**Kick-off: adjustable roof hook for PV rails**

Solar installers need a hook that holds a panel rail above a pitched, tiled roof. It is screwed to a rafter under the tiles, comes out between two of them and carries the rail. Rafters, tiles and rails never line up, so the hook must be adjustable after it has been screwed down.

- **Volume and price:** 100,000 a year. A house takes thirty to fifty, so this is a cheap product and cost matters greatly.
- **Rafter:** 60 mm wide or more. 8 mm wood screws, heads up to 20 mm across and 3.5 mm high. Footprint at most 135 mm across the rafter and 85 mm along it.
- **Tiles:** they lie 6 to 7 degrees flatter than the rafter. The lower tile's top, at the fixing's lower edge, is 44 to 56 mm above the rafter. The gap between tiles may be 10 mm. The upper tile's front edge is up to 80 mm down the roof from the fixing's lower edge, and 40 mm high.
- **Sideways setting:** at least 65 mm, locking within 4 mm of any wanted place.
- **Rail height:** underside at least 130 mm above the rafter with any of these tiles, and at least 15 mm of levelling.
- **Rail:** laid on from above, clamped by its bottom groove (mouth 10 mm, lips 3 to 5 mm thick). Rows of hooks may be 8 mm out of line up and down the roof.
- **Load:** 400 N at the rail, pressing or lifting square to the roof, and as plumb snow on roofs up to 45 degrees, without permanent bending.
- **Mass:** at most 1.2 kg.
- **Tools:** installers carry one size 40 six-lobe key. It must do every setting.
- **Life:** 25 years outdoors, inland, without upkeep.

Deliver it assembled. Processes and suppliers are open.

**Design reasoning**

**What the roof asks for**

I measure x up the roof from the fixing's lower edge, y along the eaves and z from the rafter face. There are four settings: sideways, height at the tiles, rail height, and a small shift of the rail up or down the roof.

Two load cases govern. A load square to the roof acts far from whatever rises in front of the upper tile, so it bends that upright. Plumb snow on 45 degrees splits into 283 N square to the roof and 283 N down it. The second part acts at rail height and tips the whole hook about its fixing.

**Moving sideways after the screws are in**

A plate with a welded arm is the cheapest layout. It fails the brief because once it is screwed down it cannot move. I use a channel screwed across the rafter, with a carriage that slides along it.

The carriage is 40 mm wide and the end stops are 116 mm apart, which gives 76 mm of travel in a base 120 mm long and 75 mm wide. Ten 9 mm holes lie in two rows. A 60 mm rafter leaves a 30 mm band that is 15 mm clear of its edges. No gap between holes in a row exceeds 30 mm, so the band catches a screw from each row.

A smooth channel would hold the carriage by friction alone. With about 1 kN of spreading force and a coefficient of 0.2 on both sides, that is 0.4 kN, which is thin against a rail creeping for 25 years. I cut teeth in the tall wall's lip at 5.4 mm pitch instead. The worst setting error is half a pitch, 2.7 mm.

**One screw for side and height**

Separate locks for side and height would put two screws under the tile. One is enough if it pulls two pieces together on the arm's leg:

- The collar wraps the leg from uphill. Its cheeks straddle the toothed lip, and each has a point that enters a tooth gap.
- The brace lies behind the leg. Its wings run uphill and hook over and under the low wall's lip.

Tightening draws the collar down the roof and the brace up it. This squeezes the leg and spreads the channel. The tall wall is formed leaning 1.7 degrees inward, so the last two thirds of a turn spring the channel 0.8 mm open and it keeps its grip.

Three turns back give 3.75 mm of release, against about 2 mm of tooth depth. The cheeks still lap the teeth by about 1.1 mm, so the loose carriage cannot lift out.

At 14 N m an M8 screw pulls about 14 / (0.2 × 0.008) = 8.75 kN; I count on 8 kN. Less 1 kN for the channel, two faces at 0.2 hold the height with 2.8 kN.

**An arm that fits between tiles**

The arm is a Z of 6 mm stainless strip, 30 mm wide. Its run climbs 6.5 degrees to follow the tiles. A 2.5 mm bead makes it 8.5 mm thick, inside the 10 mm gap. The upright's face is 89 mm down the roof and the tip of its screw 88 mm, both clear of a tile edge at 80 mm.

The leg has a height slot with 14 mm between centres. A flat strip with that slot has a section modulus of 21.5 × 6² / 6 = 129 mm³. A 3.5 mm bead raises it to about 159 mm³.

Flat 8 mm strip is the real rival. Its slotted leg has 21.5 × 8² / 6 = 229 mm³ and would stay elastic even in 304. But arm and bracket use about 370 mm of strip, so it adds about 0.13 kg and takes the hook to about 1.22 kg, past the mass limit. It also loses the nesting shapes that keep the pieces square. I stay with 6 mm and make up for it with a stronger steel, 1.4318.

**Levelling and holding the rail**

The upright opens into a shallow vee with 35 degree flanks. An L-shaped bracket with the same vee nests in its hollow and slides on a slot with 18 mm between centres. The flanks guide it, and one screw locks it: 8 kN × 0.2 = 1.6 kN at the vees, four times the load. The bracket reaches back over the tile, so the rail sits nearly above the fixing and tips it less.

The rail screw stands in a slot with 9 mm between centres. It carries a hammer nut 9.8 mm wide and 18 mm long. A spring holds the nut up, so the rail drops over it. Turning the screw swings the nut a quarter turn, so that it lies across the lips inside the groove, then clamps. The spring sinks into a recess 1.8 mm deep.

**Making 100,000 a year**

- Base: 3 mm stainless 304 in a progressive die. The bends have 3 mm inside radii and the tooth gaps are rounded.
- Brace and collar: 4 mm sheet, blanked and pressed; the brace is cold-rolled, annealed 1.4318, the collar 304. The brace's web is too thin for its thread, so a boss is extruded from the back, giving 4 + 1.7 = 5.7 mm.
- Arm and bracket: 6 mm cold-rolled, annealed 1.4318, pressed in matched tools. The height and levelling slots are pierced after forming. Nothing may undercut the press stroke.
- Nut: metal injection moulded 17-4PH, tapped and aged. It has only 0.9 mm of wall beside the thread, and annealed 304 would give way.
- Bought: one M8×20 and two M8×16 pan heads in A2-70 with size 40 recesses, not the size 45 of ISO 14583, waxed against galling; three ISO 7092 washers. The spring is coiled from stainless wire.

**Putting it together**

1. Tip the brace 6 degrees, slide it in past an end stop and swing it onto the low lip, with a jig holding the channel open.
2. Lower the arm's leg in front of the brace's web.
3. Put on the collar, washer and M8×20 screw.
4. Nest the bracket; fit its washer and screw.
5. Pass the rail screw and washer up through the seat; add spring and nut.

**Check against the brief**

- Footprint: met, 120 × 75 mm against 135 × 85 mm.
- Rafter screws: met. The leg's end, at its lowest, is 7 mm up; the heads reach 6.5 mm.
- Tile height 44 to 56 mm: met. The arm's underside at the fixing's lower edge goes from 43 to 57 mm.
- Tile gap and front edge: met, 8.5 mm thick in a 10 mm gap and 88 mm out, past an edge at 80 mm.
- Sideways: met. It locks over 14 × 5.4 = 75.6 mm, within 2.7 mm, where 65 mm and 4 mm are asked. A point set almost exactly on a tooth tip can perch there, and the carriage then needs a nudge.
- Rail height: met. The seat reaches 146 mm with the arm at its lowest, and levels over 18 mm. Of these, 16 mm lie above the 130 mm limit, and 15 mm are needed.
- Row error: met, 9 mm of shift for 8 mm.
- Mass: met, 1.085 kg of at most 1.2 kg.
- Load without permanent bending: met by calculation for arm, bracket and brace, not yet shown for base and collar. The highest stress below is 300 MPa, and the 1.4318 of arm, bracket and brace yields at 350 MPa or more. Annealed 304 yields at about 230 MPa and would miss by 70 MPa.
  - Square load, rail at the uphill end of its slot: 400 N × 98 mm = 39 N m in the bracket. On about 130 mm³ at its slot that is 300 MPa. The arm's upright takes 36 N m at its screw hole, about 280 MPa.
  - Plumb snow on 45 degrees, top settings: 283 N × (36 + 123) mm = 45 N m in the leg, about 280 MPa.
  - Base and collar are 304. The channel's 1 kN alone, 33 mm above the floor, gives 33 N m on 120 × 3² / 6 = 180 mm³, about 180 MPa if the whole length shares it. The sum with snow added and the carriage at an end stop must be done before release.
  - The corners yield first. I estimate that the leg folds only at about 65 × 350 / 230 = 99 N m, where 65 N m is the figure for 304. The roots of the brace's wings might start to yield near 380 N of plumb snow in 304; in 1.4318 their limit is 380 × 350 / 230 = 580 N. Tests must show the lasting set.
  - 1.4318 stretches less than 304 and springs back more, so press trials must show that the beads and bends come out true and without cracks: the brace's 2 mm bends have no room to grow beside the leg.
- One key: the recesses are all size 40. The rail screw has only about 22 mm below its head over a 40 mm tile at the lowest setting, so reach with a short key is to be tested.
- 25 years outdoors: to be tested, for corrosion in the crevices and for loss of preload. Fatigue at the slots under gusts has still to be calculated.
- Cost: not costed; it needs quotes for pieces and press tools.

design.py (build123d, millimetres) builds the pieces and their assembly, and ends with product, the parts list, where each made piece names the folder of its shop programs. Its other words: bodies: what moves as one, the first standing still; joints: a tree, each at 0 in the pose drawn; stops: copies that meet at the end of a range; springs: their two ends; order: each copy with the way it comes from, and how far; show: about six seconds of the product at work; stands: false if it is held, hung or bolted down; mounted: what a wall, door or bench holds; carries: the load of its use; yearly: how many are made in a year; spec: the ratings, loads, sizes and flows of such a product; turn: leaves its place by turning; tools: tool points with their payload.

FILE: design.py
"""Adjustable roof hook for PV rails on tiled roofs. X runs up the roof, Y along the eaves.

The lower screw draws collar and brace together on the arm's leg. That also spreads them in the
base: the collar's pointed jaws seat between the teeth of the tall lip, the brace's wings on the
low lip, and the last two thirds of a turn spring the channel 0.8 open, so that it keeps its grip.
"""
from math import acos, cos, degrees, pi, radians, sin, tan

from build123d import *


# Screws, washers and spring
THREAD, PITCH, CLEAR_D = 8, 1.25, 8.5  # ISO 261 M8
HEAD_D, HEAD_H, HEAD_RIM, HEAD_FLAT = 16, 6, 2.5, 8
LOBE_OUT, LOBE_IN, LOBE_R, LOBE_DEPTH = 6.8, 4.9, 1.2, 3.5  # ISO 10664 size 40
SCREW_L, LONG_SCREW_L = 16, 20
WASHER_D, WASHER_BORE, WASHER_T = 15, 8.4, 1.6  # ISO 7092
SPRING_D, SPRING_WIRE = 9.5, 0.35  # passes through the rail's mouth
SPRING_FREE, SPRING_COILS = 9, 1.5

# Travels of the four settings, each drawn in its middle
SIDE_TRAVEL, ARM_TRAVEL, BRACKET_TRAVEL, RAIL_TRAVEL = 76, 14, 18, 9

# Base channel
BASE_L, BASE_W, BASE_H, BASE_T = 120, 75, 36, 3
BASE_R = 3  # inside of the bends
WALL_SET = 1.7  # degrees that the free tall wall leans in, so that it presses on the jaws with about 1 kN
TOOTH_X, GAP_PITCH, GAP_R = 14.9, 5.4, 2.4  # fourteen steps span the side travel
GAPS, TOOTH_FLANK, TOOTH_R = 22, 60, 0.3  # pointed, so that the jaws slide into the gaps, with a gap for each at mid travel
LOW_H, LIP_L, LIP_ANGLE, EAR_H, EAR_R = 17.5, 13, 20, 1.4, 0.5
FLOOR_HOLE_D = 9  # for 8 mm wood screws with wafer heads to 20 x 3.5; a rafter takes one or two from each row
FLOOR_HOLES = [(x, side * y) for x, row in ((25, (10, 40)), (50, (10, 30, 50))) for y in row for side in (1, -1)]

# Strip of arm and bracket
STRIP_W, STRIP_T, SEAT_CLIP, VEE_CLIP = 30, 6, 5, 6.5
BEAD_FLAT, BEAD_H, BEAD_R = 10, 2.5, 0.5
VEE_FLAT, VEE_ANGLE, VEE_R, VEE_FLANK = 14, 35, 3, 6  # the hollow is wide enough to seat the washer

# Arm, on the crown of its bead
LEG_X, KNEE_Z, KNEE_R, RUN_ANGLE = 30, 55, 12, 6.5
LEG_FLAT, LEG_BEAD_H = 11, 3.5  # a deeper bead makes up for the height slot
LEG_END_Z = 14  # at its lowest the leg clears the rafter screws
UPRIGHT_X, UPRIGHT_TOP, ELBOW_R, BLEND_STEPS = -89, 120, 6, 14
LOWER_SCREW_Z, UPPER_SCREW_Z, COUNTERSINK_D = 29, 95.5, 9

# Bracket
SEAT_Z, SEAT_FROM, SEAT_END, RAIL_X = 144, -22, 8, -7
BRACKET_END_Z, BRACKET_R = 75, 7
RECESS_W, RECESS_DEPTH = 10, 1.8  # round the seat's slot; the spring sinks into it when a rail is clamped

# Collar and brace
CLAMP_W, CLAMP_T, CLAMP_R, CLAMP_BEAD_R, CORNER_R = 40, 4, 2, 1, 3
SHOULDER_GAP = 0.3  # both bear on the leg's bead, close to the screw, and their bends clear its edges
COLLAR_FLAT, COLLAR_TOP, CHEEK_X, CHEEK_Z, APRON_Z, APRON_W = 16.4, 46, 10, 28, 14, 30  # released, the cheeks still lap the teeth
JAW_PLAY, JAW_FLANK = 0.15, 50  # under the tall lip, and the slope of the point that finds a gap
BRACE_Z, NOTCH_X, NOTCH_Z, PEAK_Z, NOSE_X, NOSE_R = 10, 37.5, 27.8, 37.5, 65, 1.5
BRACE_FLAT = 6.6  # the web's bead wedges between the flanks of the leg's hollow
TOE_X, LIP_PLAY = 69, 0.1  # when locked, the lip's slanted edge bears in the notch and presses the toe up under it
BOSS_D, BOSS_H, BOSS_DRAFT = 11, 1.7, 10  # extruded from the back of the web, so that the thread outlasts the screw
TONGUE_W, NECK_W, TONGUE_TOP, TONGUE_R = 31, 28, 37, 1.5  # the tongue's edges reach into the bends, and so glide over the teeth

# Slide nut: a hammer nut for a rail groove with a mouth of 10 and lips 3 to 5 deep
NUT_L, NUT_W, NUT_H, NUT_TOP_W, NUT_BEVEL, NUT_DRAFT = 9.8, 18, 6, 12, 3.5, 0.5
STEP_H, STEP_GAP = 2.5, 2
SERRATIONS, SERRATION_PITCH, SERRATION_DEPTH = 9, 1, 0.4

# Places that follow
ELBOW_Z = KNEE_Z + (LEG_X - UPRIGHT_X) * tan(radians(RUN_ANGLE))
VEE_DEPTH = VEE_R * (1 - cos(radians(VEE_ANGLE))) + VEE_FLANK * sin(radians(VEE_ANGLE))
BRACKET_X = UPRIGHT_X - STRIP_T / cos(radians(VEE_ANGLE))  # the two vees bear on their flanks
COLLAR_X, BRACE_X = LEG_X + CLAMP_T, LEG_X - STRIP_T
COLLAR_BEAD_H, BRACE_BEAD_H = LEG_BEAD_H - SHOULDER_GAP, LEG_BEAD_H + SHOULDER_GAP
BRACE_BACK = BRACE_X - BRACE_BEAD_H - CLAMP_T
LIP = Pos(BASE_W, LOW_H) * Rot(0, 0, -LIP_ANGLE) * Pos(-LIP_L, 0)  # upper edge of the low lip, in X and Z
EAR_GAP = SIDE_TRAVEL + CLAMP_W
TOOTH_SLOPE, ROUNDING = tan(radians(TOOTH_FLANK)), 1 / cos(radians(TOOTH_FLANK)) - 1
JAW_X = TOOTH_X - GAP_PITCH / 2 * TOOTH_SLOPE + (TOOTH_R + GAP_R) * ROUNDING  # the bottom of a gap
JAW_Y = 7 * GAP_PITCH / 2
NUT_Z, SPRING_Z, SPRING_FITTED = SEAT_Z + STEP_GAP + STEP_H, SEAT_Z - RECESS_DEPTH, RECESS_DEPTH + STEP_GAP
LOWER_HEAD = (COLLAR_X + WASHER_T, 0, LOWER_SCREW_Z)
UPPER_HEAD = (BRACKET_X - STRIP_T - WASHER_T, 0, UPPER_SCREW_Z)
RAIL_HEAD = (RAIL_X, 0, SEAT_Z - STRIP_T - WASHER_T)


def bead_runs(flat, height, radius=BEAD_R, thickness=STRIP_T, width=STRIP_W):
    """Half of a beaded section as (length, turn) along its middle line, from the centre outward."""
    span = thickness + 2 * radius
    turn = acos(1 - height / span)
    arc = turn * span / 2
    return [(flat / 2, 0), (arc, degrees(turn)), (arc, -degrees(turn)), ((width - flat) / 2 - span * sin(turn), 0)]


# Half sections of the pressed pieces
BEAD, LEG = bead_runs(BEAD_FLAT, BEAD_H), bead_runs(LEG_FLAT, LEG_BEAD_H)
VEE = [(VEE_FLAT / 2, 0), (radians(VEE_ANGLE) * (VEE_R + STRIP_T / 2), VEE_ANGLE), (VEE_FLANK / 2, 0), (VEE_FLANK / 2, 0)]
FLAT = [(length * STRIP_W / 2 / sum(run[0] for run in VEE), 0) for length, _ in VEE]
CLAMP_BEND, WEB_W = pi / 2 * (CLAMP_R + CLAMP_T / 2), CLAMP_W - 2 * (CLAMP_T + CLAMP_R)
COLLAR = [*bead_runs(COLLAR_FLAT, COLLAR_BEAD_H, CLAMP_BEAD_R, CLAMP_T, WEB_W),
          (CLAMP_BEND, 90), (LEG_X - COLLAR_BEAD_H - CLAMP_R - CHEEK_X, 0)]
BRACE = [*bead_runs(BRACE_FLAT, BRACE_BEAD_H, CLAMP_BEAD_R, CLAMP_T, WEB_W),
         (CLAMP_BEND, -90), (TOE_X - BRACE_X + BRACE_BEAD_H - CLAMP_R, 0)]


def strip_section(runs, thickness=STRIP_T):
    """A symmetric section of one thickness, with its crown on the origin and facing +Y."""
    here, edges = Pos(-runs[0][0], -thickness / 2), []
    for length, turn in [(2 * runs[0][0], 0), *runs[1:]]:
        radius = length / radians(turn) if turn else 0
        half = Pos(0, -radius) * Rot(0, 0, -turn / 2) * Pos(0, radius) if turn else Pos(length / 2, 0)
        for side in (thickness / 2, -thickness / 2):
            a, b, c = ((place * Pos(0, side)).position for place in (here, here * half, here * half * half))
            edges.append(Edge.make_three_point_arc(a, b, c) if turn else Edge.make_line(a, c))
        here = here * half * half
    edges.append(Edge.make_line(edges[-1] @ 1, edges[-2] @ 1))
    return Face(Wire(edges + [edge.mirror(Plane.YZ) for edge in edges[2:]]))


def across(point, heading=(0, 0, 1)):
    """The plane of a section at a point of its crown line."""
    return Plane(point, x_dir=(0, -1, 0), z_dir=heading)


def rounded_outline(corners):
    """A face through corners (u, v, radius)."""
    with BuildSketch() as outline:
        Polygon(*[corner[:2] for corner in corners], align=None)
        for u, v, radius in corners:
            if radius:
                fillet(outline.vertices().sort_by_distance((u, v))[0], radius)
    return outline.sketch


def vee_corners(x, z):
    """The two corners that are clipped off a vee's end."""
    with BuildSketch(Plane.YZ.offset(x)) as corners:  # cut square to the crown
        with Locations((0, z)), GridLocations(strip_section(VEE).bounding_box().size.X, 0, 2, 1):
            RegularPolygon(VEE_CLIP, 4)
    return corners.sketch


def tooth_corners():
    """The edge of the tall lip as (x, y, radius): a zigzag, rounded at the points and in the gaps."""
    point = TOOTH_X + TOOTH_R * ROUNDING
    root, end = point - GAP_PITCH / 2 * TOOTH_SLOPE, GAPS * GAP_PITCH / 2 - (point - TOOTH_X) / TOOTH_SLOPE
    zigzag = [(root, k * GAP_PITCH / 2, GAP_R) if k % 2 else (point, k * GAP_PITCH / 2, TOOTH_R) for k in range(1 - GAPS, GAPS)]
    return [(TOOTH_X, -end, TOOTH_R), *zigzag, (TOOTH_X, end, TOOTH_R)]


def make_base():
    outer_r, inner_x, inner_z = BASE_R + BASE_T, BASE_W - BASE_T, BASE_H - BASE_T
    over, under = ((LIP * Pos(-EAR_H, v)).position for v in (0, -BASE_T))
    channel = rounded_outline([
        (TOOTH_X, BASE_H, 0), (0, BASE_H, outer_r), (0, 0, outer_r), (BASE_W, 0, outer_r), (BASE_W, LOW_H, outer_r),
        (over.X, over.Y, 0), (under.X, under.Y, 0), (inner_x, LOW_H - BASE_T * tan(radians(45 - LIP_ANGLE / 2)), BASE_R),
        (inner_x, BASE_T, BASE_R), (BASE_T, BASE_T, BASE_R), (BASE_T, inner_z, BASE_R), (TOOTH_X, inner_z, 0)])
    half = BASE_L / 2
    gaps = rounded_outline([(TOOTH_X, -half, 0), *tooth_corners(), (TOOTH_X, half, 0), (BASE_W / 2, 0, 0)])
    with BuildPart() as base:
        extrude(Plane.XZ * channel, amount=half, both=True)
        with BuildSketch(Plane.XZ), Locations(LIP):  # the ears that stay are the brace's stops
            Rectangle(2 * EAR_H, 3 * BASE_T, align=(Align.MAX, Align.CENTER))
        extrude(amount=EAR_GAP / 2, both=True, mode=Mode.SUBTRACT)
        ear = (over + under) / 2
        fillet([base.edges().sort_by_distance((ear.X, side * EAR_GAP / 2, ear.Y))[0] for side in (1, -1)], EAR_R)
        extrude(Plane.XY.offset(BASE_H) * gaps, amount=-BASE_T, mode=Mode.SUBTRACT)
        with BuildSketch(), Locations(FLOOR_HOLES):
            Circle(FLOOR_HOLE_D / 2)
        extrude(amount=BASE_T, mode=Mode.SUBTRACT)
    return base.part


def wing_corners():
    """A wing's outline as (x, z, radius): toe under the low lip, nose over it, slope, notch for the collar."""
    over, under = ((LIP * Pos(-LIP_PLAY, v)).position for v in (LIP_PLAY, -BASE_T - LIP_PLAY))
    fall = tan(radians(LIP_ANGLE))
    return [(TOE_X, BRACE_Z, NOSE_R), (TOE_X, under.Y - (TOE_X - under.X) * fall, NOSE_R), (under.X, under.Y, 0),
            (over.X, over.Y, 0), (NOSE_X, over.Y - (NOSE_X - over.X) * fall, 0), (NOSE_X, PEAK_Z - (NOSE_X - NOTCH_X) * fall, NOSE_R),
            (NOTCH_X, PEAK_Z, CORNER_R), (NOTCH_X, NOTCH_Z, 0)]


def brace_form(ends=0, section=strip_section):
    """The untrimmed sheet; here and in the other forms, ends lengthens it."""
    with BuildPart() as form:
        foot = across((BRACE_X, 0, BRACE_Z - ends)) * section(BRACE, CLAMP_T)
        extrude(foot, amount=TONGUE_TOP - BRACE_Z + 2 * ends, dir=(0, 0, 1))
        with BuildSketch(Plane.ZY.offset(CLAMP_T - BRACE_X)), Locations((LOWER_SCREW_Z, 0)):
            Circle(BOSS_D / 2)
        extrude(amount=BOSS_H, taper=BOSS_DRAFT)
    return form.part


def make_brace():
    wing = rounded_outline([(BRACE_BACK, BRACE_Z, 0), *wing_corners(), (BRACE_BACK, NOTCH_Z, 0)])
    tongue = [(CLAMP_W, BRACE_Z, 0), (CLAMP_W, NOTCH_Z, 0), (NECK_W / 2, NOTCH_Z, TONGUE_R),
              (TONGUE_W / 2, BASE_H - BASE_T, CORNER_R), (TONGUE_W / 2, TONGUE_TOP, TONGUE_R)]
    web = rounded_outline(tongue + [(-y, z, radius) for y, z, radius in reversed(tongue)])
    with BuildPart() as brace:
        extrude(Plane.XZ * wing, amount=CLAMP_W, both=True)
        extrude(Plane.YZ * web, amount=LEG_X, both=True)  # the tapped web behind the leg
        add(brace_form(), mode=Mode.INTERSECT)
        with Locations(Plane.YZ.offset(BRACE_X) * Pos(0, LOWER_SCREW_Z)):
            Hole(THREAD / 2)
    return brace.part


def collar_form(ends=0, section=strip_section):
    with BuildPart() as form:
        foot = across((COLLAR_X, 0, APRON_Z - ends)) * section(COLLAR, CLAMP_T)
        extrude(foot, amount=COLLAR_TOP - APRON_Z + 2 * ends, dir=(0, 0, 1))
    return form.part


def jaw_room():
    """The room of the tall lip in the collar's cheeks: the root of each jaw is a point, seven gaps from the other."""
    point = [(JAW_X + abs(y - JAW_Y) * tan(radians(JAW_FLANK)), y) for y in (CLAMP_W / 2, JAW_Y, CLAMP_W / 2 - CLAMP_T)]
    side = [(0, CLAMP_W / 2), *point]
    with BuildPart() as room:
        with BuildSketch(Plane.XY.offset(BASE_H)):
            Polygon(*[(x, -y) for x, y in side], *reversed(side), align=None)
        extrude(amount=-BASE_T - JAW_PLAY)
    return room.part


def make_collar():
    front = COLLAR_X + CLAMP_T
    with BuildPart() as collar:
        with BuildSketch(Plane.XZ), Locations((CHEEK_X, CHEEK_Z)):
            RectangleRounded(front - CHEEK_X, COLLAR_TOP - CHEEK_Z, CORNER_R, align=Align.MIN)
        extrude(amount=CLAMP_W, both=True)
        with BuildSketch(Plane.YZ.offset(front)), Locations((0, APRON_Z)):  # the apron hangs between the wings
            RectangleRounded(APRON_W, BASE_H - APRON_Z, CORNER_R, align=(Align.CENTER, Align.MIN))
        extrude(amount=BRACE_X - front)
        add(collar_form(), mode=Mode.INTERSECT)
        add(jaw_room(), mode=Mode.SUBTRACT)
        with Locations(Plane.YZ.offset(COLLAR_X) * Pos(0, LOWER_SCREW_Z)):
            Hole(CLEAR_D / 2)
    return collar.part


def arm_line(ends=0):
    """The crown line of the arm: leg, knee, run, elbow, upright."""
    knee, elbow = (LEG_X, 0, KNEE_Z), (UPRIGHT_X, 0, ELBOW_Z)
    line = Wire.make_polygon([(LEG_X, 0, LEG_END_Z - ends), knee, elbow, (UPRIGHT_X, 0, UPRIGHT_TOP + ends)], close=False)
    for corner, radius in ((knee, KNEE_R), (elbow, ELBOW_R)):
        line = line.fillet_2d(radius, [line.vertices().sort_by_distance(corner)[0]])
    return line.order_edges()


def blend(bend, first, last, section):
    """Sections round a bend, from one shape to another."""
    faces = []
    for at in (k / BLEND_STEPS for k in range(BLEND_STEPS + 1)):
        runs = [[a + (b - a) * sin(at * pi / 2) ** 2 for a, b in zip(*pair)] for pair in zip(first, last)]
        faces.append(across(bend @ at, bend % at) * section(runs))
    return faces


def arm_form(ends=0, section=strip_section):
    leg, knee, run, elbow, upright = arm_line(ends)
    with BuildPart() as form:
        for edge, runs in ((leg, LEG), (run, BEAD), (upright, VEE)):
            sweep(across(edge @ 0, edge % 0) * section(runs), edge)
        loft(blend(knee, LEG, BEAD, section))
        loft(blend(elbow, BEAD, VEE, section))
    return form.part


def make_arm():
    with BuildPart() as arm:
        add(arm_form())
        extrude(vee_corners(UPRIGHT_X, UPRIGHT_TOP), amount=-2 * STRIP_T, mode=Mode.SUBTRACT)
        with BuildSketch(Plane.YZ.offset(LEG_X)), Locations((0, LOWER_SCREW_Z)):  # height slot
            SlotCenterToCenter(ARM_TRAVEL, CLEAR_D, rotation=90)
        extrude(amount=-STRIP_T, mode=Mode.SUBTRACT)
        with Locations(Plane.YZ.offset(UPRIGHT_X) * Pos(0, UPPER_SCREW_Z)):
            CounterSinkHole(THREAD / 2, COUNTERSINK_D / 2, STRIP_T, 90)
    return arm.part


def bracket_line(ends=0):
    """The crown line of the bracket: leg, bend, and level on to the seat's end."""
    crown = SEAT_Z - VEE_DEPTH - STRIP_T
    with BuildLine(Plane.XZ) as line:
        FilletPolyline((BRACKET_X, BRACKET_END_Z - ends), (BRACKET_X, crown), (SEAT_END + ends, crown), radius=BRACKET_R)
    return line.wire().order_edges()


def bracket_form(ends=0, section=strip_section):
    leg, bend, _ = bracket_line(ends)
    vee = section(VEE)
    seat = across((SEAT_FROM, 0, SEAT_Z - STRIP_T), (1, 0, 0)) * section(FLAT)
    with BuildPart() as form:
        for edge in (leg, bend):
            sweep(across(edge @ 0, edge % 0) * vee, edge)
        loft([across(bend @ 1, bend % 1) * vee, seat], ruled=True)  # the vee fades into the rail seat
        extrude(seat, amount=SEAT_END + ends - SEAT_FROM, dir=(1, 0, 0))
    return form.part


def rail_slot():
    """The slot in the seat, with the spring's recess round it."""
    with BuildPart() as slot:
        for width, depth in ((CLEAR_D, STRIP_T), (RECESS_W, RECESS_DEPTH)):
            with BuildSketch(Plane.XY.offset(SEAT_Z)), Locations((RAIL_X, 0)):
                SlotCenterToCenter(RAIL_TRAVEL, width)
            extrude(amount=-depth)
    return slot.part


def make_bracket():
    with BuildPart() as bracket:
        add(bracket_form())
        chamfer(bracket.edges().filter_by(Axis.Z).group_by(Axis.X)[-1], SEAT_CLIP)
        extrude(vee_corners(BRACKET_X, BRACKET_END_Z), amount=-2 * STRIP_T, mode=Mode.SUBTRACT)
        with BuildSketch(Plane.YZ.offset(BRACKET_X)), Locations((0, UPPER_SCREW_Z)):  # levelling slot
            SlotCenterToCenter(BRACKET_TRAVEL, CLEAR_D, rotation=90)
        extrude(amount=-STRIP_T, mode=Mode.SUBTRACT)
        add(rail_slot(), mode=Mode.SUBTRACT)
    return bracket.part


def hammer_outline(length):
    """Two opposite corners are rounded off: the screw takes the nut a quarter turn round in the groove, and the other two stop it."""
    with BuildSketch() as outline:
        Circle(length / 2)
        Rectangle(NUT_L, 2 * length, mode=Mode.INTERSECT)
        for corner in (Align.MIN, Align.MAX):
            Rectangle(NUT_L / 2, length / 2, align=corner)
    return outline.sketch


def make_slide_nut(bore=THREAD):
    """The serrated shoulders lie on z = 0."""
    with BuildPart() as nut:
        extrude(hammer_outline(NUT_W), amount=NUT_H, taper=NUT_DRAFT)
        with BuildSketch(Plane.YZ):
            Polygon((NUT_TOP_W / 2, NUT_H), (NUT_W / 2, NUT_H - NUT_BEVEL), (NUT_W / 2, NUT_H), align=None)
            mirror(about=Plane.YZ)
        extrude(amount=NUT_L, both=True, mode=Mode.SUBTRACT)
        with BuildSketch(Plane.XZ), GridLocations(SERRATION_PITCH, 0, SERRATIONS, 1):
            RegularPolygon(SERRATION_DEPTH, 4)
        extrude(amount=NUT_W, both=True, mode=Mode.SUBTRACT)
        extrude(hammer_outline(NUT_L), amount=STEP_H, taper=NUT_DRAFT, both=True)  # the step lies in the groove's mouth
        Hole(bore / 2)
    return nut.part


def make_spring():
    with BuildPart() as spring:
        with BuildSketch():
            Circle(SPRING_D / 2)
            Circle(SPRING_D / 2 - SPRING_WIRE, mode=Mode.SUBTRACT)
        extrude(amount=SPRING_FITTED)
    return spring.part


def make_screw(length=SCREW_L):
    with BuildPart() as screw:
        with BuildSketch(Plane.XZ):
            with BuildLine():
                side = Polyline((HEAD_FLAT / 2, HEAD_H), (0, HEAD_H), (0, -length), (THREAD / 2, -length),
                                (THREAD / 2, 0), (HEAD_D / 2, 0), (HEAD_D / 2, HEAD_RIM))
                RadiusArc(side @ 0, side @ 1, HEAD_D / 2)
            make_face()
        revolve()
        chamfer(screw.edges().filter_by(GeomType.CIRCLE).sort_by(Axis.Z)[0], PITCH / 2)
        with BuildSketch(Plane.XY.offset(HEAD_H)) as recess:
            Circle(LOBE_OUT / 2)
            with PolarLocations(LOBE_IN / 2 + LOBE_R, 6):
                Circle(LOBE_R, mode=Mode.SUBTRACT)
            fillet(recess.vertices(), LOBE_R / 3)
        extrude(amount=-LOBE_DEPTH, mode=Mode.SUBTRACT)
    return screw.part


def make_long_screw():
    return make_screw(LONG_SCREW_L)


def make_washer():
    """Under a screw's head, from z = 0 down."""
    with BuildPart() as washer:
        with BuildSketch():
            Circle(WASHER_D / 2)
            Circle(WASHER_BORE / 2, mode=Mode.SUBTRACT)
        extrude(amount=-WASHER_T)
    return washer.part


if __name__ == "__main__":
    screw, washer = make_screw(), make_washer()
    lower, upper, rail = Location(LOWER_HEAD, (0, 90, 0)), Location(UPPER_HEAD, (0, -90, 0)), Location(RAIL_HEAD, (180, 0, 0))
    assembly = Compound(children=[
        Location() * make_base(),  # Base-1
        Location() * make_brace(),  # Brace-1
        Location() * make_collar(),  # Collar-1
        Location() * make_arm(),  # Arm-1
        Location() * make_bracket(),  # Bracket-1
        Location((RAIL_X, 0, NUT_Z)) * make_slide_nut(),  # Slide nut-1
        Location((RAIL_X, 0, SPRING_Z)) * make_spring(),  # Spring-1
        lower * make_long_screw(),  # Long screw-1
        *[place * screw for place in (upper, rail)],  # Screw
        *[place * washer for place in (lower, upper, rail)],  # Washer
    ])

STEEL = "stainless steel 304"
STRONG_STEEL = "stainless steel 1.4318"  # cold-rolled and annealed: yields at 350 MPa, where the rated load asks for 300
NUT_STEEL = "stainless steel 17-4PH"  # aged to H1025: the nut spans the groove under the screw's full preload
RATED_N, ROOF_PITCH = 400, 45  # snow down, wind up, and snow plumb on the steepest roof; hooks are spaced to suit
UNLOCK, SLACKEN, GRIP = 1080, 360, -450  # degrees of a screw that free the jaws, free a slot, and draw the nut onto the thinnest lips
RELEASE = PITCH * UNLOCK / 360  # how far the collar then comes forward, out of the teeth
SWING = (LIP * Pos(0.5, 14)).position  # the brace swings onto the low lip about this point


def made(folder, material=STEEL):
    return {"folder": folder, "material": material, "finish": "stainless steel"}


def pan_screw(length):
    return {"bought": f"pan head screw M8x{length} A2-70, hexalobular T40, waxed", "material": STEEL, "finish": "stainless steel",
            "threads": [{"male": True, "d": THREAD, "pitch": PITCH, "from": [0, 0, 0], "to": [0, 0, -length]}]}


def slide(name, on, moves, at, axis, travel, after, held):
    return {"name": name, "type": "slide", "on": on, "moves": moves, "at": at, "axis": axis,
            "range": [-travel / 2, travel / 2], "after": after, "holds_by": held}


def lock(name, on, moves, at, axis, turns):
    return {"name": name, "type": "screw", "on": on, "moves": moves, "at": at, "axis": axis, "pitch": PITCH,
            "range": turns}  # the turns of use; turned further, the thread comes apart


product = {
    "name": "Adjustable PV roof hook for tiled roofs",
    "yearly": 100000,
    "pieces": {
        "Base": made("base"), "Brace": made("brace", STRONG_STEEL), "Collar": made("collar"), "Arm": made("arm", STRONG_STEEL),
        "Bracket": made("bracket", STRONG_STEEL), "Slide nut": made("slide_nut", NUT_STEEL), "Spring": made("spring"),
        "Long screw": pan_screw(LONG_SCREW_L), "Screw": pan_screw(SCREW_L),
        "Washer": {"bought": "plain washer ISO 7092 8 A2", "material": STEEL, "finish": "stainless steel"},
    },
    "bodies": {  # washers and spring lie loose round their screws, and are listed with what they travel with
        "base": ["Base-1"],
        "brace": ["Brace-1"],
        "lower screw": ["Long screw-1"],
        "collar": ["Collar-1", "Washer-1"],
        "arm": ["Arm-1", "Washer-2"],
        "upper screw": ["Screw-1"],
        "bracket": ["Bracket-1"],
        "rail screw": ["Screw-2", "Washer-3", "Spring-1"],
        "nut": ["Slide nut-1"],
    },
    "joints": [
        # Slides over its whole range, but locks only tooth by tooth
        slide("side", "base", "brace", LOWER_HEAD, [0, 1, 0], SIDE_TRAVEL, {"lower lock": UNLOCK, "release": RELEASE}, ["Collar-1", "Base-1"]),
        lock("lower lock", "brace", "lower screw", LOWER_HEAD, [1, 0, 0], [0, UNLOCK]),
        slide("release", "brace", "collar", LOWER_HEAD, [1, 0, 0], RELEASE, {"lower lock": UNLOCK}, ["Long screw-1", "Washer-1"])
        | {"range": [0, RELEASE]},
        slide("height", "brace", "arm", LOWER_HEAD, [0, 0, 1], ARM_TRAVEL, {"lower lock": SLACKEN}, ["Brace-1", "Arm-1"]),
        lock("upper lock", "arm", "upper screw", UPPER_HEAD, [-1, 0, 0], [0, SLACKEN]),
        slide("level", "arm", "bracket", UPPER_HEAD, [0, 0, 1], BRACKET_TRAVEL, {"upper lock": SLACKEN}, ["Arm-1", "Bracket-1"]),
        # Free until a rail lies on the seat; the screw then clamps the seat between washer and rail
        slide("rail shift", "bracket", "rail screw", RAIL_HEAD, [1, 0, 0], RAIL_TRAVEL, {"rail lock": SLACKEN}, ["Washer-3", "Bracket-1"]),
        # In a rail the nut stops after a quarter turn, and it is the screw that turns on
        lock("rail lock", "rail screw", "nut", RAIL_HEAD, [0, 0, 1], [GRIP, SLACKEN]),
    ],
    "stops": [
        {"joint": "release", "at": 0, "between": ["Collar-1", "Arm-1"]},
        {"joint": "release", "at": RELEASE, "between": ["Washer-1", "Long screw-1"]},
        *[{"joint": joint, "at": end * travel / 2, "between": pair} for end in (-1, 1) for joint, travel, pair in (
            ("side", SIDE_TRAVEL, ["Brace-1", "Base-1"]),
            ("height", ARM_TRAVEL, ["Arm-1", "Long screw-1"]),
            ("level", BRACKET_TRAVEL, ["Bracket-1", "Screw-1"]),
            ("rail shift", RAIL_TRAVEL, ["Screw-2", "Bracket-1"]))],
    ],
    # Its foot stands in the recess, but slides along the slot with the screw
    "springs": [{"copy": "Spring-1", "from": ["bracket", [RAIL_X, 0, SPRING_Z]], "to": ["nut", [RAIL_X, 0, SPRING_Z + SPRING_FITTED]]}],
    "order": [
        {"put": ["Base-1"]},
        {"put": ["Brace-1"], "from": [0, -1, 0], "travel": BASE_L,  # tipped, so that its notches pass the ear
         "turn": {"at": [SWING.X, 0, SWING.Y], "axis": [0, 1, 0], "angle": 6}},
        {"put": ["Arm-1"], "from": [0, 0, 1], "travel": 50},
        {"put": ["Collar-1"], "path": [[6, 0, 0], [0, 0, 60]]},
        {"put": ["Washer-1"], "path": [[6, 0, 0], [0, 0, 40]]},
        {"put": ["Long screw-1"], "path": [[LONG_SCREW_L + 1, 0, 0], [0, 0, 40]]},
        {"put": ["Bracket-1"], "from": [0, 0, 1], "travel": 60},
        {"put": ["Washer-2"], "from": [-1, 0, 0], "travel": 20},
        {"put": ["Screw-1"], "from": [-1, 0, 0], "travel": 30},
        {"put": ["Washer-3"], "from": [0, 0, -1], "travel": 20},
        {"put": ["Screw-2"], "from": [0, 0, -1], "travel": 30},
        {"put": ["Spring-1"], "from": [0, 0, 1], "travel": 20},
        {"put": ["Slide nut-1"], "from": [0, 0, 1], "travel": 20},
    ],
    "show": [
        {"move": {"lower lock": UNLOCK, "upper lock": SLACKEN, "rail lock": SLACKEN}, "seconds": 0.8},
        {"move": {"release": RELEASE}, "seconds": 0.3},
        {"move": {"side": -7 * GAP_PITCH}, "seconds": 0.8},
        {"move": {"side": 6 * GAP_PITCH}, "seconds": 1.2},
        {"move": {"height": -ARM_TRAVEL / 2, "level": -BRACKET_TRAVEL / 2}, "seconds": 0.6},
        {"move": {"height": ARM_TRAVEL / 2}, "seconds": 0.7},
        {"move": {"level": BRACKET_TRAVEL / 2}, "seconds": 0.7},
        {"move": {"release": 0}, "seconds": 0.3},
        {"move": {"lower lock": 0, "upper lock": 0, "rail lock": GRIP}, "seconds": 0.8},
    ],
    "stands": False,
    "mounted": ["Base-1"],
    "carries": [{"on": ["Bracket-1"], "newtons": RATED_N}],
    "spec": {
        "size": [186, BASE_L, None],
        "grams": 1085,
        "mates": [["Base-1", "rafter"], ["Bracket-1", "PV rail underside"], ["Slide nut-1", "PV rail groove"]],
        # With the lower screw taken right out, the arm lifts from between collar and brace
        "swap": {"pull": [0, 0, 1], "grip": "Arm-1", "release": "lower lock", "live": False, "tools": True},
        "loads": [{"on": "Bracket-1", "newtons": RATED_N, "way": way, "at": [RAIL_X, 0, SEAT_Z]}
                  for way in ([0, 0, -1], [0, 0, 1], [-sin(radians(ROOF_PITCH)), 0, -cos(radians(ROOF_PITCH))])],
    },
}
